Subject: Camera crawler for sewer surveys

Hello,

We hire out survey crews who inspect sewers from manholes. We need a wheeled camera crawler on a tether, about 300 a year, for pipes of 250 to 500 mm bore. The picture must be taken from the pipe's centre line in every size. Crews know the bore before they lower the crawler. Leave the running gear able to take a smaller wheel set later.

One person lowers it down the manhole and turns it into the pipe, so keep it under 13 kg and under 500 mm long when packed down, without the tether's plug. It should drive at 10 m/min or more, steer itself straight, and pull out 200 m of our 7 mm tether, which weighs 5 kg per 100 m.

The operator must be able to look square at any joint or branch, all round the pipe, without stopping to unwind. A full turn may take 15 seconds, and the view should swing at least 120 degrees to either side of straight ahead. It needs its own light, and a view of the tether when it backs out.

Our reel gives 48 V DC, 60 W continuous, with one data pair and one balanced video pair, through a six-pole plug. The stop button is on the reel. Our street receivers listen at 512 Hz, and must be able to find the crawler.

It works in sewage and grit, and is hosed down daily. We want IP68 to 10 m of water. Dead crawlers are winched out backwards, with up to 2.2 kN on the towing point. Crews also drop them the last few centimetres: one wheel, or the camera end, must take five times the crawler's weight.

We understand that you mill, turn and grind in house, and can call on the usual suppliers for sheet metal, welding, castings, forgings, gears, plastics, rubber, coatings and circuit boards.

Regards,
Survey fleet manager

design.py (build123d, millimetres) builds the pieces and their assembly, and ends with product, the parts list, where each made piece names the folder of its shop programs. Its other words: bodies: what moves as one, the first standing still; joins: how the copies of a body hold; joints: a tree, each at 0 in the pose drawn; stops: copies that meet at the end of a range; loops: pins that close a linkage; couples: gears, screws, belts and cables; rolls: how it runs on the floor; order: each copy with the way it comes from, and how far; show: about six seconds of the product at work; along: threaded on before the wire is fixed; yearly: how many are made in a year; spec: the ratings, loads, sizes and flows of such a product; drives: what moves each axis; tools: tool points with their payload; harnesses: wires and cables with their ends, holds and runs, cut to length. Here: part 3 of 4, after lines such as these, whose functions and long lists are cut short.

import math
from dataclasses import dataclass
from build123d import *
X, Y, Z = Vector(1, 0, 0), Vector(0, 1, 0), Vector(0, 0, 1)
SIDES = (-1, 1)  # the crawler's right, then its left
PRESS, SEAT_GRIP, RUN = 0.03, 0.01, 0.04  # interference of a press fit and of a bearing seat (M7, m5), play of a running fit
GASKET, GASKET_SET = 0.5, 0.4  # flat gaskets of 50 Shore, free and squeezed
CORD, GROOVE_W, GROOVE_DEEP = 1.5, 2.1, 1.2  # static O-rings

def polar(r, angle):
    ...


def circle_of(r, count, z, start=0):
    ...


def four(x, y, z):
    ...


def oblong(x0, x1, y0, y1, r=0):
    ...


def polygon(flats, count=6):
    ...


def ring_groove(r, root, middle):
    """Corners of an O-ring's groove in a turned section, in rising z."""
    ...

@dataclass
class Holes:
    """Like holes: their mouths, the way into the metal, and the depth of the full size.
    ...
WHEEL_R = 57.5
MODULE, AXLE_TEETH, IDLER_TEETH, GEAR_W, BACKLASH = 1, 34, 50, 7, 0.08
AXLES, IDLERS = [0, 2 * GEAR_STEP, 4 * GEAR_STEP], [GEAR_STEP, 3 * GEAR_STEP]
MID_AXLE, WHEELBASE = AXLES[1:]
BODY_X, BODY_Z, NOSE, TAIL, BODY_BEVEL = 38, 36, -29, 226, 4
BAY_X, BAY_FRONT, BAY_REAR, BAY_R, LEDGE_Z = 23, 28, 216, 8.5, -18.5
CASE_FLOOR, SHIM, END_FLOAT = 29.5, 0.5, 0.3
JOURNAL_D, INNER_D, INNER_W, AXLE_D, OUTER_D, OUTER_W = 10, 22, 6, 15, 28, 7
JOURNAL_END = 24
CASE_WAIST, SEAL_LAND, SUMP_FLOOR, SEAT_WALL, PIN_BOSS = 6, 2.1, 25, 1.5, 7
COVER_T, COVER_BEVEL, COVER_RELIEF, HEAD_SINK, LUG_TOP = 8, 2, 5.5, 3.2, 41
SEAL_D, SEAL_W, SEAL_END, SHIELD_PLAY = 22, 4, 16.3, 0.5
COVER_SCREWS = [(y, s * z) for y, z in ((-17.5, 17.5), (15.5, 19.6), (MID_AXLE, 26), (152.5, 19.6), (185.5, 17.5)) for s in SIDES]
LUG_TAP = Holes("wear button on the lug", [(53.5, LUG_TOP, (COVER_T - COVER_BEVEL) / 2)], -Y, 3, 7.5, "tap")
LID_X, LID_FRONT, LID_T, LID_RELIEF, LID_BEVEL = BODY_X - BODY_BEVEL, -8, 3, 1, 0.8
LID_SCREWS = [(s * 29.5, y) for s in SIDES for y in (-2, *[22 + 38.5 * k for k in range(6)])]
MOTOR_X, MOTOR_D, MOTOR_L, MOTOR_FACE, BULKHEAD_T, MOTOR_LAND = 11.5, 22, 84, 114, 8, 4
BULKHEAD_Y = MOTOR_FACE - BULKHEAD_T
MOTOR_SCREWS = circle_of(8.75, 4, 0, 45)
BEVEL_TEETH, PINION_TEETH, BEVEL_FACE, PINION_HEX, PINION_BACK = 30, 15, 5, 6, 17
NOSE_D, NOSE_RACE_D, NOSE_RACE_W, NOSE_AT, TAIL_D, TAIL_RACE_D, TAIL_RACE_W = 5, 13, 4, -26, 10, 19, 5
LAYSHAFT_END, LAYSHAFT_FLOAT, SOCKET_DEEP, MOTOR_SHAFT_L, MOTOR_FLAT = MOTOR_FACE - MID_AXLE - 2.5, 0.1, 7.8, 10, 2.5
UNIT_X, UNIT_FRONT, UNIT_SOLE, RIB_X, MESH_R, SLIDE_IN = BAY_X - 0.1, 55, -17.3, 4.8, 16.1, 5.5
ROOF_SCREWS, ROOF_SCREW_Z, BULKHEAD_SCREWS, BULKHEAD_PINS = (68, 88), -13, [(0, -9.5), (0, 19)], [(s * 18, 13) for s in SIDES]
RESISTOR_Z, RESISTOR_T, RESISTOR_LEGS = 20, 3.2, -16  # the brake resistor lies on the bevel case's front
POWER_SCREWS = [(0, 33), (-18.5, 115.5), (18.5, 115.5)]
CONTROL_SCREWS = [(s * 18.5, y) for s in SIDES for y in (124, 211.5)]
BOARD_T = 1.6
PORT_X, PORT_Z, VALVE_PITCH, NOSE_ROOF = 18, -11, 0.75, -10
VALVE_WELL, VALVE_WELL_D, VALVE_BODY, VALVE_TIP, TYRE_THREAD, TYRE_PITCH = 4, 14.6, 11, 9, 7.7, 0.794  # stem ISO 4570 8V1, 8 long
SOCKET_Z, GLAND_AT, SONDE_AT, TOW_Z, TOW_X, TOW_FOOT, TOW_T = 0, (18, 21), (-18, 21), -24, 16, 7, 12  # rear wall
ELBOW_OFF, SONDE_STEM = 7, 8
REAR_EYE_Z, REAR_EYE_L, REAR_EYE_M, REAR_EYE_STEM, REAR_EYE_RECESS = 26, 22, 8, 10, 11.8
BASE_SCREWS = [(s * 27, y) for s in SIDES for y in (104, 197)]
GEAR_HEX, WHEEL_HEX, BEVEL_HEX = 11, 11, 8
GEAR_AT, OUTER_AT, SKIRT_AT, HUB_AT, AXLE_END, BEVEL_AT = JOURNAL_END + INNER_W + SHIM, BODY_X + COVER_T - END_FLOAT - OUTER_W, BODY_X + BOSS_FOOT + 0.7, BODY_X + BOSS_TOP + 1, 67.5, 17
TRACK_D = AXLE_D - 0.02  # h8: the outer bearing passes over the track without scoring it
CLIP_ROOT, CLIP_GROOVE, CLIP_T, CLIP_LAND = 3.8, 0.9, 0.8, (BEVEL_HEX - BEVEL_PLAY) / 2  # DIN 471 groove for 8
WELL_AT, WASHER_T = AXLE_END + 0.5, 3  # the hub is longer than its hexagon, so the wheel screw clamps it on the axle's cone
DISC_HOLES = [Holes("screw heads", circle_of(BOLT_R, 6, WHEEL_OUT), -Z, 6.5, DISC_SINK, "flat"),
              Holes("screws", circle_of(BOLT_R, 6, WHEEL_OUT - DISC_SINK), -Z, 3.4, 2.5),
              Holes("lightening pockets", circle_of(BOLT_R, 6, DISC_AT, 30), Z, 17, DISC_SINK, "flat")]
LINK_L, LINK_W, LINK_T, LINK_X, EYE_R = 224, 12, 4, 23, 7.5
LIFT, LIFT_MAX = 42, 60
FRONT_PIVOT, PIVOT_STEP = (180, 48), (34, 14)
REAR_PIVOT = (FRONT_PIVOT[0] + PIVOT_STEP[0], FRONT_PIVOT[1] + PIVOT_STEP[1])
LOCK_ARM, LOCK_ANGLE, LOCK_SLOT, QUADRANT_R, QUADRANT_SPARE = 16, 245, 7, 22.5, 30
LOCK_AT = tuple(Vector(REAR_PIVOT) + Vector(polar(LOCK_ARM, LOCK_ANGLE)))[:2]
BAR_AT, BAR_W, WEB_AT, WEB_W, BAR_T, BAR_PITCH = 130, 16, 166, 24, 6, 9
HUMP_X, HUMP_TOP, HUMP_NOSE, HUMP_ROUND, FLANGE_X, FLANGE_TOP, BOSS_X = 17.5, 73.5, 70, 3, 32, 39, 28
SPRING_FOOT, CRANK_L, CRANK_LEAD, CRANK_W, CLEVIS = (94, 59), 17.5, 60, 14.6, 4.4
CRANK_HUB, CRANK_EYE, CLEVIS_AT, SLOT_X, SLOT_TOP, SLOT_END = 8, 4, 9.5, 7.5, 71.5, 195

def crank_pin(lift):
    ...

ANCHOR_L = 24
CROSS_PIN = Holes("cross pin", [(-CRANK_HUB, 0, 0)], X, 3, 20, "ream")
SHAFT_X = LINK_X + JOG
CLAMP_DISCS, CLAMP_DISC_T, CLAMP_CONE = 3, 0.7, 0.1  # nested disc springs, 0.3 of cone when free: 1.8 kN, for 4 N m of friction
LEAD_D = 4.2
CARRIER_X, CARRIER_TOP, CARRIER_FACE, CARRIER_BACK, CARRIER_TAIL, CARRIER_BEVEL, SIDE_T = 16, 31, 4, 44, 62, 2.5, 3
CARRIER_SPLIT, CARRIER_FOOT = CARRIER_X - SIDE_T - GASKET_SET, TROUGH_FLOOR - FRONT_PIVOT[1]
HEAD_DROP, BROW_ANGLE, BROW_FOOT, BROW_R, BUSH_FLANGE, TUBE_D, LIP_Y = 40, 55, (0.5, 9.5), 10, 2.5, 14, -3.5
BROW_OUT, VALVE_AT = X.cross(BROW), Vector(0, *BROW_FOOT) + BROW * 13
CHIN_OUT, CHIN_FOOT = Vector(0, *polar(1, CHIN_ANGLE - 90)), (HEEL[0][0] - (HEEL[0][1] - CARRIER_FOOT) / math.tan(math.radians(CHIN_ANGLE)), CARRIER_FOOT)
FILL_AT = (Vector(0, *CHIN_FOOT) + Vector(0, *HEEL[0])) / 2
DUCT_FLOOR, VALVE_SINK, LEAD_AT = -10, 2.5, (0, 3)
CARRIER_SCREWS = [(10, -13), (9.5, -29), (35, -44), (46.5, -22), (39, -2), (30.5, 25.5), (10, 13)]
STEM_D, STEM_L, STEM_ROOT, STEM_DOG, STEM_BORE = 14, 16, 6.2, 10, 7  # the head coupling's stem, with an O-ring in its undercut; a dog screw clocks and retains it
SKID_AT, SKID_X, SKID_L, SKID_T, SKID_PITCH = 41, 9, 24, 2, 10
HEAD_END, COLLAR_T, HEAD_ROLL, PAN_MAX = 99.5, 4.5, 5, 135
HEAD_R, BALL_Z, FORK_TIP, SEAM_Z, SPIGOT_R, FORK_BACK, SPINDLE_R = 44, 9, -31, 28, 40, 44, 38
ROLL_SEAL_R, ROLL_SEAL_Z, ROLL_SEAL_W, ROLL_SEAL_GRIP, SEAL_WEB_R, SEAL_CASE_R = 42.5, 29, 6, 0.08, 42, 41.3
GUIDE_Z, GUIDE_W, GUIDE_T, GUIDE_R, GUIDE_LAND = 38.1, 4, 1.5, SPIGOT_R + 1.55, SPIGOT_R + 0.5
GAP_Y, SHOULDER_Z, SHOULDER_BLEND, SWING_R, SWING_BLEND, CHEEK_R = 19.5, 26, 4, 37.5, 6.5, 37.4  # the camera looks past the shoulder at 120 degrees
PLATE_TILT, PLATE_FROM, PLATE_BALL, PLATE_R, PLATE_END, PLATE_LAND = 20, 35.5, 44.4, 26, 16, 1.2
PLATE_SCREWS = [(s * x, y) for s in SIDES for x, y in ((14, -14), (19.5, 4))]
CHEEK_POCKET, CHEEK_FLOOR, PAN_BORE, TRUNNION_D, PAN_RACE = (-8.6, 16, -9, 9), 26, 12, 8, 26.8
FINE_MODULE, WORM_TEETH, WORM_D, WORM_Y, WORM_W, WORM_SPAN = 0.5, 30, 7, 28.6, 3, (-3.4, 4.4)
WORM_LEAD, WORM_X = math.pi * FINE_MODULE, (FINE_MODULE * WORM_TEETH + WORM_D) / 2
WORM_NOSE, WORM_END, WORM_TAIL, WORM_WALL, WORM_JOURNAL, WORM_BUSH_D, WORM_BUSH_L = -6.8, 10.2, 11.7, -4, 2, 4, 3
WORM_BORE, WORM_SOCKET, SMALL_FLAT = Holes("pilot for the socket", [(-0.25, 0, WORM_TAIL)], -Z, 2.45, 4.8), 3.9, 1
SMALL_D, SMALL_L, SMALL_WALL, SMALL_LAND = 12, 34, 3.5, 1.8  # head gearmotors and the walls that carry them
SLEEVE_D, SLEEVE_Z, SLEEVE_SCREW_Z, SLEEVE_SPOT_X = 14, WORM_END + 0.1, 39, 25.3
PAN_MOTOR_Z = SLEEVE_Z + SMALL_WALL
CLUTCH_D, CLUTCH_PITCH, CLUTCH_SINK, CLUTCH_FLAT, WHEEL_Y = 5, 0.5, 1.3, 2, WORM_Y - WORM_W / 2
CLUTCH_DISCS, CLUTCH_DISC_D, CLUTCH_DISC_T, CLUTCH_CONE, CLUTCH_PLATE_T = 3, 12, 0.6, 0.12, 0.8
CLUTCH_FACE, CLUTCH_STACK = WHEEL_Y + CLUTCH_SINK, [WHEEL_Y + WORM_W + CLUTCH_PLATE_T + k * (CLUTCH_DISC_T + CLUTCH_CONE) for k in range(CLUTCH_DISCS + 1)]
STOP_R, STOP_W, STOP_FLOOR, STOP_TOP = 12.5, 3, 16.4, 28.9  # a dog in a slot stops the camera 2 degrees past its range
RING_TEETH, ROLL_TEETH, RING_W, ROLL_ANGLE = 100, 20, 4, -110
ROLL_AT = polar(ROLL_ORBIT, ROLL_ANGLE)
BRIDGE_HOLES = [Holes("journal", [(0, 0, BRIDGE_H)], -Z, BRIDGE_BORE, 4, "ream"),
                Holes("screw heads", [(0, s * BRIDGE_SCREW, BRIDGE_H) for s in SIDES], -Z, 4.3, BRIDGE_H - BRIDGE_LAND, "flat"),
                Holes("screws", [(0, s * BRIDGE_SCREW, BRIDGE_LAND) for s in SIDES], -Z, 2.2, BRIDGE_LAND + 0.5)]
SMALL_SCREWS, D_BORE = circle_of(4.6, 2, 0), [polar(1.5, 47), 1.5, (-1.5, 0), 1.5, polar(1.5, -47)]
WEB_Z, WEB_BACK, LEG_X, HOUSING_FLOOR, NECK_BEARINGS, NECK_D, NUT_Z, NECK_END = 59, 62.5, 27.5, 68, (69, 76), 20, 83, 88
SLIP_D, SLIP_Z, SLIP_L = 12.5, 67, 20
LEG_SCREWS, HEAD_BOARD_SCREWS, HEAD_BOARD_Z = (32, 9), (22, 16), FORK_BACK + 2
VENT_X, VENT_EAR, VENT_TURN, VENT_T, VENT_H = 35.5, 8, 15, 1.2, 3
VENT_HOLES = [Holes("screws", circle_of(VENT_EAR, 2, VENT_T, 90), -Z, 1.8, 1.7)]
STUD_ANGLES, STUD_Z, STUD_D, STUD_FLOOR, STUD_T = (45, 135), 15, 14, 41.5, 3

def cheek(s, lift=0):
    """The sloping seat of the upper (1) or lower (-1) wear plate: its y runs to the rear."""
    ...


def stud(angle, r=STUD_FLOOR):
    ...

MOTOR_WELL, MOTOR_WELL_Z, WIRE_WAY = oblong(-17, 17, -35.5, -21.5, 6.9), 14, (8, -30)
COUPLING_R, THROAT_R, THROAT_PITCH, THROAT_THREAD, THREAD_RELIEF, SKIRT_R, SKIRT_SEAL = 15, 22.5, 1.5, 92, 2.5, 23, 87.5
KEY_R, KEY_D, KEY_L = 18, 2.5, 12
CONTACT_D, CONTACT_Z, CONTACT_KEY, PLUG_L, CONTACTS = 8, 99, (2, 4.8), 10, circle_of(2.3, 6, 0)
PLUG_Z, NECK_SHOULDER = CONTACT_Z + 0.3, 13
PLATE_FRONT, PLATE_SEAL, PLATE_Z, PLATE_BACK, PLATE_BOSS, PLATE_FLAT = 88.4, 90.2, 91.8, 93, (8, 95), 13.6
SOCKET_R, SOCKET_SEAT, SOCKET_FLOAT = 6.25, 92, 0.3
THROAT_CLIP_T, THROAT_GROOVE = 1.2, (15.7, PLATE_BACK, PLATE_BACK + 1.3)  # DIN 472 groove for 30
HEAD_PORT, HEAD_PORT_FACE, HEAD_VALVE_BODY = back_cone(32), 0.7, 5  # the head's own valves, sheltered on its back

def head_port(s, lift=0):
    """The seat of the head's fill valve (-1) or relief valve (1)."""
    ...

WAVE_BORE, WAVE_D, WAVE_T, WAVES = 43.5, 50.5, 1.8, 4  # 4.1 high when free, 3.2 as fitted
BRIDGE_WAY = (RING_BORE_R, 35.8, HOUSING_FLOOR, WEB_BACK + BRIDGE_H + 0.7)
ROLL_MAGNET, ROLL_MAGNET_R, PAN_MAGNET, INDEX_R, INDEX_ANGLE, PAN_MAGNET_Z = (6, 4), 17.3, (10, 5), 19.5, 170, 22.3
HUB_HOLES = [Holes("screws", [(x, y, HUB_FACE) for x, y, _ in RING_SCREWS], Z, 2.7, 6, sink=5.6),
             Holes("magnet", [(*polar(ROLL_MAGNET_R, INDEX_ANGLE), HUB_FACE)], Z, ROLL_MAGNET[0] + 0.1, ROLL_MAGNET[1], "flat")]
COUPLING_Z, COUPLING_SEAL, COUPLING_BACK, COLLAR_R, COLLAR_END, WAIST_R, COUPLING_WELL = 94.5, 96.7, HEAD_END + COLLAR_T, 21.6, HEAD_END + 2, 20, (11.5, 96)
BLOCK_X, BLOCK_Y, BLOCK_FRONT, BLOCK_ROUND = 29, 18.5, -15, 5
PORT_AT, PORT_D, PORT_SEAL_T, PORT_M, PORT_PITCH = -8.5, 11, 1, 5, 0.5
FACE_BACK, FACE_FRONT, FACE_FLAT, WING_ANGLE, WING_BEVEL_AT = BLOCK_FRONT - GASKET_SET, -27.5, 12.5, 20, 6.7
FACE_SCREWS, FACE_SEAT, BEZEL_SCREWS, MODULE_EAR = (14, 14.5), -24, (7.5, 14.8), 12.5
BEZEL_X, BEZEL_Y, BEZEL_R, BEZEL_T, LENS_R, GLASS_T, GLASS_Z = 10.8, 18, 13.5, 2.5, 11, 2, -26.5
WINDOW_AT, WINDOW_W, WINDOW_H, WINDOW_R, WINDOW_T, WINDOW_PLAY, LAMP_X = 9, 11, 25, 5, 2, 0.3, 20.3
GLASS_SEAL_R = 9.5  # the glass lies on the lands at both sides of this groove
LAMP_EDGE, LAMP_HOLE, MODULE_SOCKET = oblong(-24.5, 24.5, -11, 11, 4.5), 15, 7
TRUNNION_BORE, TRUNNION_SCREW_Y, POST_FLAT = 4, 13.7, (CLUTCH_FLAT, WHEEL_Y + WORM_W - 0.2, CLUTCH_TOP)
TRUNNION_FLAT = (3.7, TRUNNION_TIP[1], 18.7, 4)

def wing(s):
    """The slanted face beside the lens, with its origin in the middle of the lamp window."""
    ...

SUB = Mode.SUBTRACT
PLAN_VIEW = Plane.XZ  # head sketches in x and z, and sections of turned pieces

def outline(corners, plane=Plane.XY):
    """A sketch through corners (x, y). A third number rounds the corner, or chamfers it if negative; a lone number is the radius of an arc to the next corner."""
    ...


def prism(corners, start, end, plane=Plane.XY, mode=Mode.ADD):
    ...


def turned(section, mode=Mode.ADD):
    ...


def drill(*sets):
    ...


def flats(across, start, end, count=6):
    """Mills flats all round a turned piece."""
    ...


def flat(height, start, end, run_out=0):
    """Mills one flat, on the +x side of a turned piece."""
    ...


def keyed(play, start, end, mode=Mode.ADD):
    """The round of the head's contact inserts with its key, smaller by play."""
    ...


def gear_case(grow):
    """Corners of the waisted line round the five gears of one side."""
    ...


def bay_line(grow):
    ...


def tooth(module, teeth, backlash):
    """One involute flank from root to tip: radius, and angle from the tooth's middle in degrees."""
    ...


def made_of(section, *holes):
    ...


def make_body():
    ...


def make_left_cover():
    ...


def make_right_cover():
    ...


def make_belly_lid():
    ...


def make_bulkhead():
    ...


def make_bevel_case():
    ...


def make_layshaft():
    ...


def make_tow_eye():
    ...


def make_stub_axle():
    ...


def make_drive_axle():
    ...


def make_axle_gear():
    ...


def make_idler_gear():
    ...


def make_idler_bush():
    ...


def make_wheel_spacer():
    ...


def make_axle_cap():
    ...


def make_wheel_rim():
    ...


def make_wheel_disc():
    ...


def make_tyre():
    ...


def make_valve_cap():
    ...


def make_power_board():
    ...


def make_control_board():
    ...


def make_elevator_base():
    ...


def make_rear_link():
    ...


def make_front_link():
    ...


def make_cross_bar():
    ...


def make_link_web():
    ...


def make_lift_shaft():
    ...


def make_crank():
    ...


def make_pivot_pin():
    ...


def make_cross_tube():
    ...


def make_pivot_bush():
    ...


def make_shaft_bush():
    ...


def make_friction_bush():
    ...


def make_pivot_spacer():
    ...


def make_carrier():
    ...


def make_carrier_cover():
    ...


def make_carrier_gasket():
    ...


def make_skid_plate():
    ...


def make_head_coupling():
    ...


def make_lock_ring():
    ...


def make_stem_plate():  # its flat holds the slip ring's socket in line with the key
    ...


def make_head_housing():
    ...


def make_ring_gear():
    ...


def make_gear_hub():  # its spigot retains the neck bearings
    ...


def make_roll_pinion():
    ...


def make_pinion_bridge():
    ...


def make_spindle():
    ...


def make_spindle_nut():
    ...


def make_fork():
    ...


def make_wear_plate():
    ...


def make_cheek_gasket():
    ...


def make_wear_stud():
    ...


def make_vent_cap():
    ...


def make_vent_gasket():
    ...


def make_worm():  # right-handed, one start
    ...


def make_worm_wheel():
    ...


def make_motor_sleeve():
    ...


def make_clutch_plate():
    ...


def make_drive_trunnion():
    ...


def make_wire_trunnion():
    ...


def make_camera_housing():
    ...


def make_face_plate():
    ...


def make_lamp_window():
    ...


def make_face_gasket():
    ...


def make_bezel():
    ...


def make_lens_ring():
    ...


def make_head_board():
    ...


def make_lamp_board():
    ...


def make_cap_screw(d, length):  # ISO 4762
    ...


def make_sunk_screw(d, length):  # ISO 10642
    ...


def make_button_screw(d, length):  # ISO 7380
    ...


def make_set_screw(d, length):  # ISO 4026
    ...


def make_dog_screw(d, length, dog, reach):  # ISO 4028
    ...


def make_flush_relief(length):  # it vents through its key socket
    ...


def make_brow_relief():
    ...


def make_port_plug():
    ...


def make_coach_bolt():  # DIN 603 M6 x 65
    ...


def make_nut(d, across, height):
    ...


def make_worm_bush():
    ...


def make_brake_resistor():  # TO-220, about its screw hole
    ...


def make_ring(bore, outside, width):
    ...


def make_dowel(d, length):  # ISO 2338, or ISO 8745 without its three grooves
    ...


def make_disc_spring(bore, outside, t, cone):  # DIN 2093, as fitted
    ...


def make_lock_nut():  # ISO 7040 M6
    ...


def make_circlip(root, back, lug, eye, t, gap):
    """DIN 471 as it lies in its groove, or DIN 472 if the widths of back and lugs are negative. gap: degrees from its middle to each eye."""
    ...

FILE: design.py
def make_wave_spring():  # as fitted; its three nested turns are drawn as one
    low, high = BRIDGE_WAY[2], BRIDGE_WAY[3] - WAVE_T
    heights = [low + (high - low) * math.sin(math.pi * k / 16) ** 2 for k in range(17)]
    with BuildPart() as wave:
        loft([Rot(0, 0, 360 / WAVES * k / 16) * outline(oblong(WAVE_BORE / 2, WAVE_D / 2, z, z + WAVE_T), PLAN_VIEW) for k, z in enumerate(heights)])
    with BuildPart() as spring:
        with PolarLocations(0, WAVES):
            add(wave.part)
    return spring.part


def make_guide_ring():
    with BuildPart() as ring:
        turned(oblong(GUIDE_R - GUIDE_T, GUIDE_R, -GUIDE_W / 2, GUIDE_W / 2))
        prism(oblong(0, HEAD_R, -1.5, 1.5), -GUIDE_W, GUIDE_W, mode=SUB)
    return ring.part


def make_lip_seal(bore, outside, width):
    """Its lip faces +z."""
    r, big = bore / 2, outside / 2
    return made_of([(r + 0.4, 0), (big, 0), (big, width), (big - 0.7, width), (big - 0.7, 1), (r + 0.9, 1), (r + 0.6, width - 0.3), (r, width - 0.3), (r, 1.5)])


def twin_lips(r, width, rim):
    """Two lips on one web, facing opposite ways. rim: corners of one half of what holds the web."""
    half = [*rim, (r + 0.9, width / 2 + 0.5), (r + 0.5, width - 0.2), (r, width - 0.2), (r, width - 0.9)]
    return made_of([*half, (r + 0.5, width / 2), *[(x, width - z) for x, z in half[::-1]]])


def make_twin_seal(bore, outside, width):
    big = outside / 2
    return twin_lips(bore / 2, width, [(big, width), (big - 0.6, width), (big - 0.6, width / 2 + 0.5)])


def make_head_seal():
    return twin_lips(SPIGOT_R, ROLL_SEAL_W, [(SEAL_WEB_R, ROLL_SEAL_W / 2 + 0.5)])


def make_head_seal_case():  # rolled shut on the web of the lips
    with BuildPart() as case:
        turned(oblong(SEAL_CASE_R, ROLL_SEAL_R + ROLL_SEAL_GRIP / 2, 0, ROLL_SEAL_W, -0.2))
        turned(oblong(0, SEAL_WEB_R, ROLL_SEAL_W / 2 - 0.5, ROLL_SEAL_W / 2 + 0.5), SUB)
    return case.part


def make_o_ring(middle_r, cord):
    with BuildPart() as ring:
        Torus(middle_r, cord / 2)
    return ring.part


def make_laid_o_ring(line):
    """An O-ring as it lies in its groove."""
    path = outline(line(SEAL_LAND)).wire()
    with BuildPart() as ring:
        with BuildSketch(Plane(path @ 0, z_dir=path % 0)):
            Circle(CORD / 2)
        sweep(path=path)
    return ring.part


def bevel_teeth(teeth, mate, hub, start=0):
    """A straight bevel gear with the apex of its cone at the origin. hub: its section from the heel round to the toe."""
    cone, reach = math.atan2(teeth, mate), MODULE * math.hypot(teeth, mate) / 2
    virtual, toe = teeth / math.cos(cone), 1 - BEVEL_FACE / reach

    def heel(r, angle=0):
        rise = r - MODULE * virtual / 2
        x, y = polar(reach * math.sin(cone) + rise * math.cos(cone), angle / math.cos(cone))
        point = Vector(x, y, reach * math.cos(cone) - rise * math.sin(cone))
        return point * (reach / point.dot(Vector(math.sin(cone), 0, math.cos(cone))))

    flank = tooth(MODULE, virtual, 0.12)
    flank = [(flank[0][0] - 0.3, flank[0][1]), *flank]
    rise, fall = ([heel(r, s * a) for r, a in flank] for s in SIDES)
    edges = [Edge.make_three_point_arc(*p[-3:]) for p in (rise, fall)] + [Edge.make_line(p[0], p[-3]) for p in (rise, fall)]
    big = Wire.combine(edges + [Edge.make_line(rise[k], fall[k]) for k in (0, -1)])[0]
    small = big.transform_geometry(Matrix([[toe, 0, 0, 0], [0, toe, 0, 0], [0, 0, toe, 0]]))
    root, back = heel(flank[1][0]), heel(flank[1][0] - 1)
    turned([(root.X * (toe - 0.01), root.Z * (toe - 0.01)), (root.X * 1.01, root.Z * 1.01), (back.X * 1.01, back.Z * 1.01), *hub])
    with PolarLocations(0, teeth, start):
        add(Solid.make_loft([big, small], ruled=True))


def make_bevel_wheel():
    face, back = BEVEL_AT - MOTOR_X, JOURNAL_END - MOTOR_X
    with BuildPart() as wheel:
        bevel_teeth(BEVEL_TEETH, PINION_TEETH, [(13, 10.5), (6.4, 10.5), (6.4, back), (0, back), (0, face), (6.4, face), (6.4, 6.5)])
        prism(polygon(BEVEL_HEX), face, back, mode=SUB)
    return wheel.part


def make_bevel_pinion():
    with BuildPart() as pinion:
        bevel_teeth(PINION_TEETH, BEVEL_TEETH, [(6, PINION_BACK), (0, PINION_BACK), (0, 10.8), (3.6, 10.8)], 180 / PINION_TEETH)
        prism(polygon(PINION_HEX), 0, PINION_BACK, mode=SUB)
    return pinion.part


def make_drive_motor():
    """Face at z = 0, shaft toward +z: gearhead, motor, encoder."""
    r = MOTOR_D / 2
    with BuildPart() as motor:
        turned([(3.05, 2), (5.98, 2), (5.98, 0), (r, 0), (r, -32), (r - 0.4, -32.5), (r, -33), (r, -79), (r - 1, -79), (r - 1, -MOTOR_L), (0, -MOTOR_L), (0, -10), (3.05, -10)])
        drill(Holes("screws", MOTOR_SCREWS, -Z, 2.5, 5, "flat"))
    return motor.part


def make_drive_shaft():
    with BuildPart() as shaft:
        turned([(0, -10), (3, -10), (3, MOTOR_SHAFT_L, -0.3), (0, MOTOR_SHAFT_L)])
        flat(MOTOR_FLAT, 2.2, MOTOR_SHAFT_L)
    return shaft.part


def make_small_motor():
    r = SMALL_D / 2
    with BuildPart() as motor:
        turned([(1.55, 1.5), (2.48, 1.5), (2.48, 0), (r, 0), (r, -17), (r - 0.2, -17), (r - 0.2, -SMALL_L), (0, -SMALL_L), (0, -5), (1.55, -5)])
        drill(Holes("screws", SMALL_SCREWS, -Z, 1.6, 3, "flat"))
    return motor.part


def make_small_shaft(length):
    with BuildPart() as shaft:
        turned([(0, -5), (1.485, -5), (1.485, length, -0.2), (0, length)])
        prism(oblong(SMALL_FLAT, 2, -2, 2), 2, length, mode=SUB)
    return shaft.part


SPRING_OPEN, SPRING_TUBE, SPRING_ROD, SPRING_EYE = 96, 61, 42, 12  # the elevator uses 77.4 to 94.8 of its 76 to 96


def spring_eye(s):
    Cylinder(4, 4, rotation=(0, 90, 0))
    prism(oblong(-2, 2, -3, 3), 0, s * SPRING_EYE)
    Cylinder(2.05, 5, rotation=(0, 90, 0), mode=SUB)


def make_spring_tube():
    gland = SPRING_OPEN - SPRING_ROD
    with BuildPart() as tube:
        turned([(0, SPRING_EYE), (6, SPRING_EYE, 1), (6, SPRING_TUBE, 1), (2.03, SPRING_TUBE), (2.03, gland), (5, gland), (5, 16), (0, 16)])
        spring_eye(1)
    return tube.part


def make_spring_rod():
    with BuildPart() as rod:
        turned([(0, -SPRING_EYE), (0, -SPRING_ROD - 4), (4.97, -SPRING_ROD - 4), (4.97, -SPRING_ROD), (2, -SPRING_ROD), (2, -SPRING_EYE)])
        spring_eye(-1)
    return rod.part


def make_fill_valve(d, length):  # a standard tyre-valve core in an 8V1 stem, on a threaded body
    return made_of([(0, -length), (d / 2, -length, -0.4), (d / 2, 0), (6, 0), (6, 1), (TYRE_THREAD / 2, 1), (TYRE_THREAD / 2, VALVE_TIP, -0.4),
                    (2.5, VALVE_TIP), (2.5, 4), (0.8, 4), (0.8, VALVE_TIP - 0.4), (0, VALVE_TIP - 0.4)])


def make_elbow_gland():  # M8 x 1; the cable leaves along +y
    outlet = Plane((0, 0, ELBOW_OFF), X, Y)
    with BuildPart() as gland:
        turned([(0, -6), (4, -6, -0.4), (4, 0), (0, 0)])
        prism(oblong(-5.5, 5.5, -5.5, 6, 2), 0, ELBOW_OFF + 5)
        prism(polygon(10), 7, 14, outlet)
        with Locations(outlet):
            Cylinder(4, 16, align=(Align.CENTER, Align.CENTER, Align.MIN))
            Cylinder(LEAD_D / 2, 16, align=(Align.CENTER, Align.CENTER, Align.MIN), mode=SUB)
        prism(oblong(-3, 3, -3, 5), 1, ELBOW_OFF + 3, mode=SUB)
        turned(oblong(0, 2.8, -6, 1), SUB)
    return gland.part


def make_gland():  # M8 x 1
    with BuildPart() as gland:
        turned([(LEAD_D / 2, -5), (4, -5, -0.4), (4, 0), (6.2, 0), (6.2, 3), (4.5, 3), (4.5, 4), (6.2, 4), (6.2, 8.5), (4, 11), (LEAD_D / 2, 11)])
        flats(11, 0, 11)
    return gland.part


def make_tether_socket():  # six poles, M14 x 1 stem
    with BuildPart() as socket:
        turned([(0, -9), (7, -9, -0.5), (7, 0), (12.5, 0), (12.5, 5, -0.5), (10, 5), (10, 20, -0.8), (7.5, 20), (7.5, 10), (0, 10)])
        flats(22, 0, 5)
        with Locations(*circle_of(4, 6, 13)):
            Cylinder(0.6, 6)
        prism(oblong(-1, 1, 6.3, 8), 10, 19)
    return socket.part


def make_sonde():  # its coil lies along z
    return made_of([(0, -SONDE_STEM), (5, -SONDE_STEM, -0.4), (5, 0), (7, 0), (7, 30, 3), (0, 30)])


def make_rear_camera():
    with BuildPart() as camera:
        turned([(0, -REAR_EYE_STEM), (REAR_EYE_M / 2, -REAR_EYE_STEM, -0.4), (REAR_EYE_M / 2, 0), (7, 0), (7, REAR_EYE_L, -0.5),
                (3.5, REAR_EYE_L), (3, REAR_EYE_L - 0.5), (0, REAR_EYE_L - 0.5)])
        flats(13, REAR_EYE_L - 6, REAR_EYE_L)
    return camera.part


def make_camera_module():
    """Lens toward -z; z = 0 is the face that lies on the lamp board."""
    with BuildPart() as camera:
        prism(oblong(-10, 10, -10, 10, 1), 0, 7)
        prism(oblong(-15, 15, -2.5, 2.5, 2), 0, 2)
        turned([(0, 0), (0, -10.2), 14, (5, -9.3), (6, -10.2), (7, -10.2), (7, 0)])
        with Locations(*[(s * MODULE_EAR, 0, 0) for s in SIDES]):
            Hole(1.1)
        prism(oblong(-2.1, 2.1, MODULE_SOCKET - 1.5, MODULE_SOCKET + 1.5), 4.4, 7, mode=SUB)  # JST SH socket
    return camera.part


def make_slip_ring_body():
    return made_of([(0, 0), (SLIP_D / 2 - 0.03, 0), (SLIP_D / 2 - 0.03, SLIP_L), (2.55, SLIP_L), (2.55, 4), (0, 4)])


def make_slip_ring_stem():
    collar, front, back = SOCKET_R - SOCKET_FLOAT / 2, PLATE_FRONT - SLIP_Z, SOCKET_SEAT - SLIP_Z
    with BuildPart() as stem:
        turned([(0, 4), (2.5, 4), (2.5, front), (collar, front), *ring_groove(collar, SOCKET_R - GROOVE_DEEP, PLATE_SEAL - SLIP_Z), (collar, back), (0, back)])
        keyed(0.1, back, CONTACT_Z - SLIP_Z)
        drill(Holes("contacts", [(x, y, CONTACT_Z - SLIP_Z) for x, y, _ in CONTACTS], -Z, 0.85, 4, "flat"))
    return stem.part


def make_head_plug():
    """Face at z = 0, pins toward -z."""
    with BuildPart() as insert:
        keyed(0.06, 0, PLUG_L)
        with Locations(*CONTACTS):
            Cylinder(0.4, 3.3, align=(Align.CENTER, Align.CENTER, Align.MAX))
    return insert.part


# ---- Where the pieces stand
TRACTOR = Pos(0, 0, WHEEL_R)
ALONG_LINK = Vector(0, *polar(1, 180 - LIFT))
CARRIER = TRACTOR * Pos(Vector(0, *FRONT_PIVOT) + ALONG_LINK * LINK_L)
NECK = CARRIER * Plane((0, CARRIER_FACE - COUPLING_BACK, -HEAD_DROP), -X, Y).location
HEAD = NECK * Rot(0, 0, HEAD_ROLL)
SPRING_WAY = (crank_pin(LIFT) - Vector(0, *SPRING_FOOT)).normalized()
RESISTOR = TRACTOR * Plane((0, UNIT_FRONT, RESISTOR_Z), X, -Y).location


def at(frame, point, z_dir=Z, x_dir=None):
    return frame * Plane(origin=point, x_dir=x_dir, z_dir=z_dir).location


def spot(frame, *point):
    """A point of a frame, in the product's coordinates."""
    return [round(v, 3) for v in (frame * Pos(*point)).position]


def way(frame, direction):
    return [round(v, 5) for v in (frame * Pos(direction)).position - frame.position]


def on_side(s, x, y, z=0, frame=TRACTOR):
    """On the right or left, z pointing outward."""
    return at(frame, (s * x, y, z), X * s, Y)


def on_link(pivot, s, x, along=0):
    return at(TRACTOR, Vector(s * x, *pivot) + ALONG_LINK * along, X * s, ALONG_LINK)


def on_pan(s, y, x_dir=X):
    return at(HEAD, (0, s * y, 0), Y * s, x_dir)


if __name__ == "__main__":
    axles = [(s, y) for s in SIDES for y in AXLES]
    idlers = [(s, y) for s in SIDES for y in IDLERS]
    wheels = [on_side(s, 0, y) for s in SIDES for y in (0, WHEELBASE)]
    middles = [on_side(s, 0, MID_AXLE) for s in SIDES]
    motors = [at(TRACTOR, (s * MOTOR_X, MOTOR_FACE, 0), -Y, X * s) for s in SIDES]
    pinions = [at(TRACTOR, (s * MOTOR_X, MID_AXLE, 0), Y, X * s) for s in SIDES]
    valves = [at(TRACTOR, (-PORT_X, NOSE + VALVE_WELL, PORT_Z), -Y), at(CARRIER, FILL_AT - CHIN_OUT * VALVE_WELL, CHIN_OUT)]
    head_valve, rear_eye = NECK * head_port(-1).location, at(TRACTOR, (0, TAIL, REAR_EYE_Z), Y)
    ports = [at(HEAD, (s * BLOCK_X, 0, PORT_AT), X * s) for s in SIDES]
    bridge = HEAD * Pos(*ROLL_AT, WEB_BACK) * Rot(0, 0, ROLL_ANGLE)
    pivots = [(FRONT_PIVOT, LINK_X, LINK_L), (REAR_PIVOT, LINK_X, LINK_L), (FRONT_PIVOT, SHAFT_X, 0)]
    vents = [at(HEAD, (s * VENT_X, 0, SHOULDER_Z), -Z, (*polar(1, VENT_TURN), 0)) for s in SIDES]
    under_ledge = at(TRACTOR, (0, 0, LEDGE_Z), -Z, -X)
    pan_motor = at(HEAD, (WORM_X, WORM_Y, PAN_MOTOR_Z), -Z, -X)
    roll_motor = HEAD * Pos(*ROLL_AT, WEB_Z)
    roll_shaft = roll_motor * Rot(0, 0, ROLL_ANGLE + (ROLL_ANGLE + HEAD_ROLL) * RING_TEETH / ROLL_TEETH + 180 / ROLL_TEETH)
    worm = HEAD * Pos(WORM_X, WORM_Y, 0) * Rot(0, 0, 180)
    sunk = (GASKET - GASKET_SET) / 2

    stub_axle, drive_axle, axle_gear, idler_gear, idler_bush = make_stub_axle(), make_drive_axle(), make_axle_gear(), make_idler_gear(), make_idler_bush()
    spacer, rim, disc, tyre, axle_cap, valve_cap = make_wheel_spacer(), make_wheel_rim(), make_wheel_disc(), make_tyre(), make_axle_cap(), make_valve_cap()
    front_link, rear_link, pivot_pin, pivot_spacer = make_front_link(), make_rear_link(), make_pivot_pin(), make_pivot_spacer()
    pivot_bush, shaft_bush, friction_bush = make_pivot_bush(), make_shaft_bush(), make_friction_bush()
    wear_plate, cheek_gasket, wear_stud, lamp_window = make_wear_plate(), make_cheek_gasket(), make_wear_stud(), make_lamp_window()
    vent_cap, vent_gasket, small_motor = make_vent_cap(), make_vent_gasket(), make_small_motor()

    def copies(piece, places):
        return [place * piece for place in places]

    assembly = Compound(children=[
        TRACTOR * make_body(),  # Body-1
        on_side(-1, BODY_X, 0) * make_right_cover(),  # Right cover-1
        on_side(1, BODY_X, 0) * make_left_cover(),  # Left cover-1
        *copies(make_laid_o_ring(gear_case), [on_side(s, BODY_X - GROOVE_DEEP / 2, 0) for s in SIDES]),  # Cover O-ring
        *copies(make_cap_screw(3, 10), [on_side(s, BODY_X + COVER_T - HEAD_SINK, y, z) for s in SIDES for y, z in COVER_SCREWS]),  # Cover screw
        *copies(make_button_screw(3, 6), [TRACTOR * Pos(s * (BODY_X + x), y, z) for s in SIDES for y, z, x in LUG_TAP.at]),  # Lug screw
        TRACTOR * Pos(0, 0, -BODY_Z) * make_belly_lid(),  # Belly lid-1
        TRACTOR * Pos(0, 0, GROOVE_DEEP / 2 - BODY_Z) * make_laid_o_ring(bay_line),  # Lid O-ring-1
        *copies(make_sunk_screw(3, 10), [at(TRACTOR, (x, y, -BODY_Z - LID_T), -Z) for x, y in LID_SCREWS]),  # Lid screw
        *copies(make_ring(14, INNER_D, INNER_W), [on_side(s, JOURNAL_END, y) for s, y in axles]),  # Body bearing outer
        *copies(make_ring(JOURNAL_D, 13.8, INNER_W), [on_side(s, JOURNAL_END, y) for s, y in axles]),  # Body bearing inner
        *copies(make_ring(19.4, OUTER_D, OUTER_W), [on_side(s, OUTER_AT, y) for s, y in axles]),  # Cover bearing outer
        *copies(make_ring(AXLE_D, 19.2, OUTER_W), [on_side(s, OUTER_AT, y) for s, y in axles]),  # Cover bearing inner
        *copies(make_lip_seal(TRACK_D, SEAL_D, SEAL_W), [on_side(s, BODY_X + SEAL_END - SEAL_W, y) * Rot(turn, 0, 0) for turn in (0, 180) for s, y in axles]),  # Axle seal
        *copies(make_ring(JOURNAL_D + 0.1, 13, SHIM), [on_side(s, GEAR_AT - SHIM, y) for s, y in axles]),  # Axle shim
        *copies(stub_axle, wheels),  # Stub axle
        *copies(drive_axle, middles),  # Drive axle
        *copies(axle_gear, [on_side(s, GEAR_AT, y) for s, y in axles]),  # Axle gear
        *copies(idler_gear, [on_side(s, GEAR_AT, y) * Rot(0, 0, 180 / IDLER_TEETH) for s, y in idlers]),  # Idler gear
        *copies(idler_bush, [on_side(s, 0, y) for s, y in idlers]),  # Idler bush
        *copies(make_dowel(8, 18), [on_side(s, BAY_X + 1, y) for s, y in idlers]),  # Idler pin
        *copies(make_bevel_wheel(), [on_side(s, MOTOR_X, MID_AXLE) for s in SIDES]),  # Bevel wheel
        *copies(make_circlip(CLIP_ROOT, 1.5, 3.2, 1.2, CLIP_T, 22), [at(TRACTOR, (s * (BEVEL_AT - CLIP_T), MID_AXLE, 0), X * s, -Z) for s in SIDES]),  # Bevel clip
        *copies(make_bevel_pinion(), pinions),  # Bevel pinion
        *copies(make_layshaft(), pinions),  # Layshaft
        *copies(make_ring(8.2, NOSE_RACE_D, NOSE_RACE_W), [p * Pos(0, 0, NOSE_AT) for p in pinions]),  # Nose bearing outer
        *copies(make_ring(NOSE_D, 8, NOSE_RACE_W), [p * Pos(0, 0, NOSE_AT) for p in pinions]),  # Nose bearing inner
        *copies(make_ring(13.1, TAIL_RACE_D, TAIL_RACE_W), [p * Pos(0, 0, PINION_BACK) for p in pinions]),  # Tail bearing outer
        *copies(make_ring(TAIL_D, 12.9, TAIL_RACE_W), [p * Pos(0, 0, PINION_BACK) for p in pinions]),  # Tail bearing inner
        TRACTOR * make_bevel_case(),  # Bevel case-1
        *copies(make_cap_screw(4, 45), [at(TRACTOR, (0, y, ROOF_SCREW_Z), -Z) for y in ROOF_SCREWS]),  # Roof screw
        RESISTOR * make_brake_resistor(),  # Brake resistor-1
        RESISTOR * Pos(0, 0, RESISTOR_T) * make_cap_screw(3, 8),  # Resistor screw-1
        TRACTOR * make_bulkhead(),  # Bulkhead-1
        *copies(make_dowel(3, 10), [at(TRACTOR, (x, BULKHEAD_Y - 5, z), Y) for x, z in BULKHEAD_PINS]),  # Bulkhead pin
        *copies(make_cap_screw(3, 16), [at(TRACTOR, (x, MOTOR_FACE, z), Y) for x, z in BULKHEAD_SCREWS]),  # Bulkhead screw
        *copies(make_drive_motor(), motors),  # Drive motor
        *copies(make_drive_shaft(), motors),  # Drive motor shaft
        *copies(make_cap_screw(2.5, 8), [m * Pos(x, y, MOTOR_LAND) for m in motors for x, y, _ in MOTOR_SCREWS]),  # Motor screw
        under_ledge * make_power_board(),  # Power board-1
        under_ledge * make_control_board(),  # Control board-1
        *copies(make_cap_screw(2.5, 6), [under_ledge * Pos(x, y, BOARD_T) for x, y in POWER_SCREWS + CONTROL_SCREWS]),  # Board screw
        at(TRACTOR, (SONDE_AT[0], TAIL, SONDE_AT[1]), Y) * make_sonde(),  # Sonde-1
        at(TRACTOR, (0, TAIL, SOCKET_Z), Y, -X) * make_tether_socket(),  # Tether socket-1
        rear_eye * make_rear_camera(),  # Rear camera-1
        rear_eye * Pos(0, 0, -GROOVE_DEEP / 2) * make_o_ring((REAR_EYE_M + CORD) / 2, CORD),  # Rear O-ring-1
        TRACTOR * Pos(0, TAIL, TOW_Z) * make_tow_eye(),  # Tow eye-1
        *copies(make_cap_screw(4, 12), [at(TRACTOR, (s * TOW_X, TAIL + TOW_FOOT, TOW_Z), Y) for s in SIDES]),  # Tow screw
        at(TRACTOR, (GLAND_AT[0], TAIL, GLAND_AT[1]), Y, -X) * make_elbow_gland(),  # Elbow gland-1

        at(CARRIER, (LEAD_AT[0], CARRIER_BACK, LEAD_AT[1]), Y, X) * make_gland(),  # Gland-1
        *copies(make_fill_valve(8, VALVE_BODY), valves),  # Fill valve
        *copies(valve_cap, [v * Pos(0, 0, 1) for v in (*valves, head_valve)]),  # Valve cap
        head_valve * make_fill_valve(6, HEAD_VALVE_BODY),  # Head fill valve-1
        NECK * head_port(1).location * make_flush_relief(HEAD_VALVE_BODY),  # Head relief valve-1
        at(TRACTOR, (PORT_X, NOSE + 2, PORT_Z), -Y) * make_flush_relief(VALVE_BODY),  # Nose relief valve-1
        at(CARRIER, VALVE_AT - BROW_OUT * VALVE_SINK, BROW_OUT) * make_brow_relief(),  # Brow relief valve-1
        *copies(spacer, wheels),  # Wheel spacer
        *copies(rim, wheels),  # Wheel rim
        *copies(tyre, wheels),  # Tyre
        *copies(disc, wheels),  # Wheel disc
        *copies(make_cap_screw(3, 20), [w * Pos(p) for w in wheels for p in DISC_HOLES[1].at]),  # Disc screw
        *copies(make_ring(6.4, 17, WASHER_T), [w * Pos(0, 0, WELL_AT) for w in wheels]),  # Wheel washer
        *copies(axle_cap, middles),  # Axle cap
        *copies(make_cap_screw(6, 12), [w * Pos(0, 0, WELL_AT + WASHER_T) for w in wheels + middles]),  # Wheel screw
        TRACTOR * make_elevator_base(),  # Elevator base-1
        *copies(make_sunk_screw(4, 10), [TRACTOR * Pos(x, y, FLANGE_TOP) for x, y in BASE_SCREWS]),  # Base screw
        *copies(shaft_bush, [on_side(s, BOSS_X, *FRONT_PIVOT) for s in SIDES]),  # Shaft bush
        *copies(friction_bush, [on_side(s, HUMP_X, *p) for p in (REAR_PIVOT, LOCK_AT) for s in SIDES]),  # Friction bush
        on_link(FRONT_PIVOT, 1, 0) * Rot(0, 0, -CRANK_LEAD) * make_lift_shaft(),  # Lift shaft-1
        on_link(FRONT_PIVOT, 1, 0) * Rot(0, 0, -CRANK_LEAD) * make_crank(),  # Crank-1
        at(on_link(FRONT_PIVOT, 1, 0) * Rot(0, 0, -CRANK_LEAD), CROSS_PIN.at[0], X) * make_dowel(3, 16),  # Cross pin-1
        at(TRACTOR, crank_pin(LIFT) - X * 7, X) * make_dowel(4, 14),  # Crank pin-1
        at(TRACTOR, (-ANCHOR_L / 2, *SPRING_FOOT), X) * make_dowel(4, ANCHOR_L),  # Anchor pin-1
        *copies(make_ring(4.2, 8, 5), [on_side(s, SLOT_X - 5, *SPRING_FOOT) for s in SIDES]),  # Anchor spacer
        at(TRACTOR, (0, *SPRING_FOOT), SPRING_WAY, X) * make_spring_tube(),  # Gas spring tube-1
        at(TRACTOR, crank_pin(LIFT), SPRING_WAY, X) * make_spring_rod(),  # Gas spring rod-1
        *copies(front_link, [on_link(FRONT_PIVOT, s, LINK_X) for s in SIDES]),  # Front link
        *copies(rear_link, [on_link(REAR_PIVOT, 1, x) for x in (-LINK_X - LINK_T, LINK_X)]),  # Rear link
        on_link(FRONT_PIVOT, 1, 0, BAR_AT) * make_cross_bar(),  # Cross bar-1
        on_link(REAR_PIVOT, 1, 0, WEB_AT) * make_link_web(),  # Link web-1
        *copies(make_sunk_screw(3, 10), [on_link(p, s, LINK_X + LINK_T, a + k * BAR_PITCH / 2) for p, a in ((FRONT_PIVOT, BAR_AT), (REAR_PIVOT, WEB_AT)) for s in SIDES for k in SIDES]),  # Link screw
        on_side(-1, LINK_X + LINK_T, *REAR_PIVOT) * make_button_screw(6, 65),  # Clamp bolt-1
        *copies(make_disc_spring(6.2, 12.5, CLAMP_DISC_T, CLAMP_CONE), [on_side(1, LINK_X + LINK_T + k * CLAMP_DISC_T, *REAR_PIVOT) for k in range(CLAMP_DISCS)]),  # Clamp spring washer
        on_side(1, LINK_X + LINK_T + CLAMP_DISCS * CLAMP_DISC_T + CLAMP_CONE, *REAR_PIVOT) * make_lock_nut(),  # Clamp nut-1
        at(TRACTOR, (-LINK_X - LINK_T, *LOCK_AT), -X, (0, *polar(1, LOCK_ANGLE))) * make_coach_bolt(),  # Lock bolt-1
        on_side(1, LINK_X + LINK_T, *LOCK_AT) * make_ring(6.4, 12, 1.6),  # Lock washer-1
        on_side(1, LINK_X + LINK_T + 1.6, *LOCK_AT) * make_nut(6, 10, 5.2),  # Lock nut-1
        *copies(pivot_pin, [on_link(p, 1, 0, LINK_L) for p in (FRONT_PIVOT, REAR_PIVOT)]),  # Pivot pin
        *copies(pivot_spacer, [on_link(p, s, 0, LINK_L) for p in (FRONT_PIVOT, REAR_PIVOT) for s in SIDES]),  # Pivot spacer
        *copies(pivot_bush, [on_link(p, s, CARRIER_X, LINK_L) for p in (FRONT_PIVOT, REAR_PIVOT) for s in SIDES]),  # Pivot bush
        *copies(make_ring(4.3, 12, 1), [on_link(p, s, x + LINK_T, a) for p, x, a in pivots for s in SIDES]),  # Pivot washer
        *copies(make_button_screw(4, 8), [on_link(p, s, x + LINK_T + 1, a) for p, x, a in pivots for s in SIDES]),  # Pivot screw
        CARRIER * make_carrier(),  # Carrier-1
        on_side(1, 0, 0, 0, CARRIER) * make_cross_tube(),  # Cross tube-1
        on_side(1, CARRIER_SPLIT - sunk, 0, 0, CARRIER) * make_carrier_gasket(),  # Carrier gasket-1
        on_side(1, CARRIER_X - SIDE_T, 0, 0, CARRIER) * make_carrier_cover(),  # Carrier cover-1
        *copies(make_sunk_screw(2.5, 8), [on_side(1, CARRIER_X, y, z, CARRIER) for y, z in CARRIER_SCREWS]),  # Carrier screw
        CARRIER * Pos(0, SKID_AT, CARRIER_TOP) * make_skid_plate(),  # Skid plate-1
        *copies(make_sunk_screw(2.5, 6), [CARRIER * Pos(s * SKID_PITCH / 2, SKID_AT, CARRIER_TOP + SKID_T) for s in SIDES]),  # Skid screw
        NECK * make_head_coupling(),  # Head coupling-1
        NECK * Pos(0, 0, COUPLING_SEAL) * make_o_ring(COUPLING_R - GROOVE_DEEP / 2, CORD),  # Coupling O-ring-1
        NECK * Pos(0, 0, COUPLING_BACK + GROOVE_W / 2) * make_o_ring(STEM_ROOT + GROOVE_DEEP / 2, CORD),  # Stem O-ring-1
        NECK * make_head_housing(),  # Head housing-1
        NECK * make_lock_ring(),  # Lock ring-1
        NECK * Pos(0, 0, SKIRT_SEAL) * make_o_ring(SKIRT_R - GROOVE_DEEP / 2, CORD),  # Throat O-ring-1
        NECK * Pos(0, KEY_R, COUPLING_BACK - 0.2 - KEY_L) * make_dowel(KEY_D, KEY_L),  # Key pin-1
        on_side(1, 11, CARRIER_FACE + STEM_DOG, -HEAD_DROP, CARRIER) * make_dog_screw(4, 6, 2.5, 2.2),  # Coupling screw-1
        NECK * Pos(0, 0, PLUG_Z) * make_head_plug(),  # Head plug-1
        NECK * make_stem_plate(),  # Stem plate-1
        NECK * Pos(0, 0, PLATE_SEAL) * make_o_ring(NECK_SHOULDER - GROOVE_DEEP / 2, CORD),  # Plate O-ring-1
        NECK * Pos(0, 0, PLATE_SEAL) * make_o_ring(SOCKET_R - 0.5, CORD),  # Socket O-ring-1
        NECK * Pos(0, 0, PLATE_BACK) * make_circlip(THROAT_GROOVE[0], -3, -4.8, 2, THROAT_CLIP_T, 25),  # Throat clip-1
        NECK * Pos(HUB_HOLES[1].at[0]) * make_ring(0, *ROLL_MAGNET),  # Roll magnet-1
        NECK * make_ring_gear(),  # Ring gear-1
        NECK * make_gear_hub(),  # Gear hub-1
        NECK * make_wave_spring(),  # Wave spring washer-1
        *copies(make_sunk_screw(2.5, 12), [at(NECK, p, -Z) for p in HUB_HOLES[0].at]),  # Ring screw
        *copies(make_ring(24, 32, 7), [NECK * Pos(0, 0, z) for z in NECK_BEARINGS]),  # Neck bearing outer
        *copies(make_ring(NECK_D, 23.8, 7), [NECK * Pos(0, 0, z) for z in NECK_BEARINGS]),  # Neck bearing inner
        NECK * Pos(0, 0, SLIP_Z) * make_slip_ring_stem(),  # Slip ring stem-1
        HEAD * Pos(0, 0, SLIP_Z) * make_slip_ring_body(),  # Slip ring body-1
        HEAD * make_spindle(),  # Spindle-1
        HEAD * make_spindle_nut(),  # Spindle nut-1
        *copies(make_cap_screw(3, 25), [HEAD * Pos(p) for p in four(*LEG_SCREWS, WEB_BACK)]),  # Spindle screw
        roll_motor * small_motor,  # Roll motor-1
        roll_shaft * make_small_shaft(11),  # Roll motor shaft-1
        *copies(make_cap_screw(1.6, 4), [roll_motor * Pos(x, y, SMALL_LAND) for x, y, _ in SMALL_SCREWS]),  # Roll motor screw
        roll_shaft * Pos(0, 0, 4.5) * make_roll_pinion(),  # Roll pinion-1
        bridge * make_pinion_bridge(),  # Pinion bridge-1
        *copies(make_cap_screw(2, 8), [bridge * Pos(p) for p in BRIDGE_HOLES[2].at]),  # Bridge screw
        HEAD * make_fork(),  # Fork-1
        NECK * Pos(0, 0, ROLL_SEAL_Z) * make_head_seal(),  # Head seal-1
        NECK * Pos(0, 0, ROLL_SEAL_Z) * make_head_seal_case(),  # Head seal case-1
        NECK * Pos(0, 0, GUIDE_Z) * make_guide_ring(),  # Guide ring-1
        HEAD * Pos(*WIRE_WAY, MOTOR_WELL_Z - 4) * make_ring(2.1, 7.2, 4),  # Wire grommet-1
        HEAD * Pos(0, 0, HEAD_BOARD_Z) * make_head_board(),  # Head board-1
        *copies(make_ring(2.7, 5, HEAD_BOARD_Z - FORK_BACK), [HEAD * Pos(p) for p in four(*HEAD_BOARD_SCREWS, FORK_BACK)]),  # Board spacer
        *copies(make_cap_screw(2.5, 8), [HEAD * Pos(p) for p in four(*HEAD_BOARD_SCREWS, HEAD_BOARD_Z + BOARD_T)]),  # Head board screw
        pan_motor * small_motor,  # Pan motor-1
        pan_motor * make_small_shaft(5.7),  # Pan motor shaft-1
        pan_motor * make_motor_sleeve(),  # Motor sleeve-1
        *copies(make_cap_screw(1.6, 4), [pan_motor * Pos(x, y, SMALL_LAND) for x, y, _ in SMALL_SCREWS]),  # Pan motor screw
        at(HEAD, (WORM_X + (SLEEVE_D - RUN) / 2 + 3.2, WORM_Y, SLEEVE_SCREW_Z), X) * make_dog_screw(3, 4, 2, 0.8),  # Sleeve screw-1
        at(HEAD, (-STOP_R, STOP_TOP, 0), Y) * make_dog_screw(4, 12, 2.5, 2.2),  # Pan stop screw-1
        worm * make_worm(),  # Worm-1
        worm * Pos(0, 0, WORM_WALL) * make_worm_bush(),  # Worm bush-1
        on_pan(1, WHEEL_Y) * Rot(0, 0, -0.8) * make_worm_wheel(),  # Worm wheel-1
        on_pan(1, WHEEL_Y + WORM_W, -Z) * make_clutch_plate(),  # Clutch plate-1
        *copies(make_disc_spring(5.2, CLUTCH_DISC_D, CLUTCH_DISC_T, CLUTCH_CONE), [on_pan(1, CLUTCH_STACK[k + k % 2]) * Rot(180 * k, 0, 0) for k in range(CLUTCH_DISCS)]),  # Clutch spring washer
        on_pan(1, CLUTCH_STACK[-1]) * make_nut(CLUTCH_D, 8, 2.7),  # Clutch nut-1
        *copies(made_of([(4.85, -3.5), (PAN_BORE / 2, -3.5), (PAN_BORE / 2, -0.8), (6.8, -0.8), (6.8, 0), (4.85, 0)]), [on_pan(s, PAN_RACE) for s in SIDES]),  # Pan bearing outer
        *copies(make_ring(TRUNNION_D, 9.6, 3.5), [on_pan(s, PAN_RACE - 3.5) for s in SIDES]),  # Pan bearing inner
        *copies(make_twin_seal(TRUNNION_D, PAN_BORE, 3.5), [on_pan(s, GAP_Y + 0.1) for s in SIDES]),  # Pan seal
        HEAD * cheek(-1, -sunk).location * cheek_gasket,  # Cheek gasket-1
        HEAD * cheek(1, GASKET - sunk).location * Rot(0, 180, 0) * cheek_gasket,  # Cheek gasket-2
        *copies(wear_plate, [HEAD * cheek(s, GASKET_SET).location for s in SIDES]),  # Wear plate
        *copies(make_cap_screw(2, 6), [HEAD * cheek(s, GASKET_SET + PLATE_LAND).location * Pos(p) for s in SIDES for p in PLATE_SCREWS]),  # Plate screw
        *copies(wear_stud, [HEAD * stud(a).location for a in STUD_ANGLES]),  # Wear stud
        *copies(make_sunk_screw(2.5, 8), [HEAD * stud(a, STUD_FLOOR + STUD_T).location for a in STUD_ANGLES]),  # Stud screw
        *copies(vent_gasket, [v * Pos(0, 0, -sunk) for v in vents]),  # Vent gasket
        *copies(vent_cap, [v * Pos(0, 0, GASKET_SET) for v in vents]),  # Vent cap
        *copies(make_cap_screw(1.6, 5), [v * Pos(x, y, z + GASKET_SET) for v in vents for x, y, z in VENT_HOLES[0].at]),  # Vent screw
        HEAD * make_camera_housing(),  # Camera housing-1
        on_pan(1, 0, -Z) * make_drive_trunnion(),  # Drive trunnion-1
        on_pan(-1, 0, -Z) * make_wire_trunnion(),  # Wire trunnion-1
        *copies(make_set_screw(2.5, 10), [at(HEAD, (0, s * TRUNNION_SCREW_Y, -TRUNNION_FLAT[0] - 10), -Z) for s in SIDES]),  # Trunnion screw
        HEAD * Pos(0, 0, PAN_MAGNET_Z) * make_ring(0, *PAN_MAGNET),  # Pan magnet-1
        *copies(make_ring(PORT_M + 0.2, PORT_D - 1, PORT_SEAL_T), [p * Pos(0, 0, -PORT_SEAL_T) for p in ports]),  # Port washer
        *copies(make_port_plug(), ports),  # Port plug
        HEAD * Pos(0, 0, FACE_BACK - sunk) * make_face_gasket(),  # Face gasket-1
        HEAD * make_face_plate(),  # Face plate-1
        *copies(make_cap_screw(2, 14), [at(HEAD, p, -Z) for p in four(*FACE_SCREWS, FACE_SEAT)]),  # Face screw
        *copies(lamp_window, [HEAD * wing(s).offset(-WINDOW_T).location for s in SIDES]),  # Lamp window
        HEAD * Pos(0, 0, GLASS_Z + GLASS_T + GROOVE_DEEP / 2) * make_o_ring(GLASS_SEAL_R - 0.25, CORD),  # Window O-ring-1
        HEAD * Pos(0, 0, GLASS_Z) * make_ring(0, 23.5, GLASS_T),  # Lens window-1
        HEAD * make_lens_ring(),  # Lens ring-1
        at(HEAD, (0, 0, FACE_FRONT), -Z, X) * make_bezel(),  # Bezel-1
        *copies(make_sunk_screw(2, 6), [at(HEAD, p, -Z) for p in four(*BEZEL_SCREWS, FACE_FRONT - BEZEL_T)]),  # Bezel screw
        at(HEAD, (0, 0, FACE_BACK + BOARD_T), -Z, -X) * make_lamp_board(),  # Lamp board-1
        HEAD * Pos(0, 0, FACE_BACK + BOARD_T) * make_camera_module(),  # Camera module-1
        *copies(make_cap_screw(2, 8), [HEAD * Pos(s * MODULE_EAR, 0, FACE_BACK + BOARD_T + 2) for s in SIDES]),  # Module screw
    ])

BRASS, ALLOY, STAINLESS, BAR_STEEL, BRONZE = "brass C360", "aluminium 6061-T6", "stainless steel 316", "stainless steel 303", "phosphor bronze"
PALE_BRASS, BLACK, BRIGHT = "#d2b48a metal", "black anodised", "stainless steel"
HANDS = ("right", "left")
UNLOCKED = 180  # degrees of the lock nut


def made(material, finish, *names):
    return {name: {"folder": name.lower().replace(" ", "_"), "material": material, "finish": finish} for name in names}


def bought(what, *names, **more):
    return {name: {"bought": what, **more} for name in names}


def screws(what, *names, **more):
    return bought(what, *names, material=STAINLESS, finish=BRIGHT, **more)


def seal(what, name):
    return bought(what, name, material="rubber NBR", finish="black rubber")


def thread(male, d, pitch, start, end):
    return {"male": male, "d": d, "pitch": pitch, "from": list(start), "to": list(end)}


def tapped(*sets):
    return [thread(False, h.d, h.pitch, p, Vector(p) + h.way * h.depth) for h in sets for p in h.at]


def each(name, first, last=None):
    """Copies 1 to first, or first to last."""
    return [f"{name}-{k}" for k in (range(first, last + 1) if last else range(1, first + 1))]


def one(*names):
    return [f"{name}-1" for name in names]


def put(names, direction, travel=40):
    return {"put": [names] if isinstance(names, str) else names, "from": list(direction), "travel": travel}


def group(name, first, *steps):
    return {"group": name, "steps": [{"put": [first] if isinstance(first, str) else first}, *steps]}


def hinge(name, on, moves, point, axis=X, **more):
    return {"name": name, "type": "hinge", "on": on, "moves": moves, "at": point, "axis": list(axis), **more}


def bearing(name, k):
    return [f"{name} bearing outer-{k}", f"{name} bearing inner-{k}"]


DRIVE_UNIT = "DC gear motor 22 mm, 24 V 20 W, with planetary gearhead 84:1 and Hall encoder"
ROLL_UNIT = "DC gear motor 12 mm, 12 V 1.5 W, with planetary gearhead 380:1, ball-raced output and Hall encoder"
PAN_UNIT = "DC gear motor 12 mm, 12 V 1.5 W, with planetary gearhead 50:1 and Hall encoder"
GAS_SPRING = "stainless gas spring 4/12, 20 stroke, 180 N, 96 between its eyes"
SLIP_RING = "capsule slip ring 12.5 mm, 6 ways of 2 A, with a keyed 6-pole socket, potted gas-tight, on its stem"
HEAD_SEAL = "rotary shaft seal 80 x 85 x 6 with two opposed low-friction PTFE lips in a stainless case"

pieces = {
    **made(BRASS, PALE_BRASS, "Body", "Right cover", "Left cover", "Belly lid"),
    **made(BRASS, "brass", "Vent cap", "Ring gear", "Motor sleeve"),
    **made(ALLOY, "aluminium", "Bulkhead", "Bevel case", "Stem plate", "Wheel spacer", "Wheel disc", "Spindle", "Face plate", "Bezel"),
    **made(ALLOY, "#b39870 anodised", "Wheel rim"),
    **made(ALLOY, BLACK, "Elevator base", "Link web", "Carrier", "Carrier cover", "Head housing", "Fork", "Gear hub", "Axle cap"),
    **made(ALLOY, "#d9821e anodised", "Camera housing"),
    **made(STAINLESS, BRIGHT, "Front link", "Rear link", "Cross bar", "Skid plate", "Tow eye", "Stub axle", "Drive axle", "Valve cap", "Lift shaft", "Crank",
           "Pivot spacer", "Cross tube", "Head coupling", "Wear plate", "Wear stud", "Drive trunnion", "Wire trunnion", "Clutch plate"),
    **made(BAR_STEEL, BRIGHT, "Spindle nut", "Roll pinion", "Worm"),  # these stay dry
    **made("stainless steel 17-4PH", BRIGHT, "Pivot pin"),  # bar in condition H1150, which yields at 725 MPa
    **made("alloy steel 42CrMo4", "steel", "Axle gear", "Idler gear", "Layshaft"),
    **made(BRONZE, "bronze", "Idler bush", "Pivot bush", "Shaft bush", "Friction bush", "Worm wheel", "Pinion bridge", "Lock ring"),
    **made("rubber NBR", "black rubber", "Tyre", "Carrier gasket", "Cheek gasket", "Vent gasket", "Face gasket"),
    **made("acrylic", "#f3ebe0 plastic", "Lamp window"),  # clear sheet with one satin face
    **made("acetal (POM)", "#d8401e plastic", "Lens ring"),
    **made("FR4", "green plastic", "Power board", "Control board", "Head board", "Lamp board"),
    **screws("ISO4762 M1.6x4", "Roll motor screw", "Pan motor screw"), **screws("ISO4762 M1.6x5", "Vent screw"),
    **screws("ISO4762 M2x6", "Plate screw"), **screws("ISO4762 M2x8", "Module screw", "Bridge screw"), **screws("ISO4762 M2x14", "Face screw"),
    **screws("ISO4762 M2.5x6", "Board screw"), **screws("ISO4762 M2.5x8", "Motor screw", "Head board screw"),
    **screws("ISO4762 M3x8", "Resistor screw"), **screws("ISO4762 M3x10", "Cover screw"), **screws("ISO4762 M3x16", "Bulkhead screw"), **screws("ISO4762 M3x25", "Spindle screw"),
    **bought("ISO4762 M3x20", "Disc screw", material=STAINLESS, finish="blackened steel"),
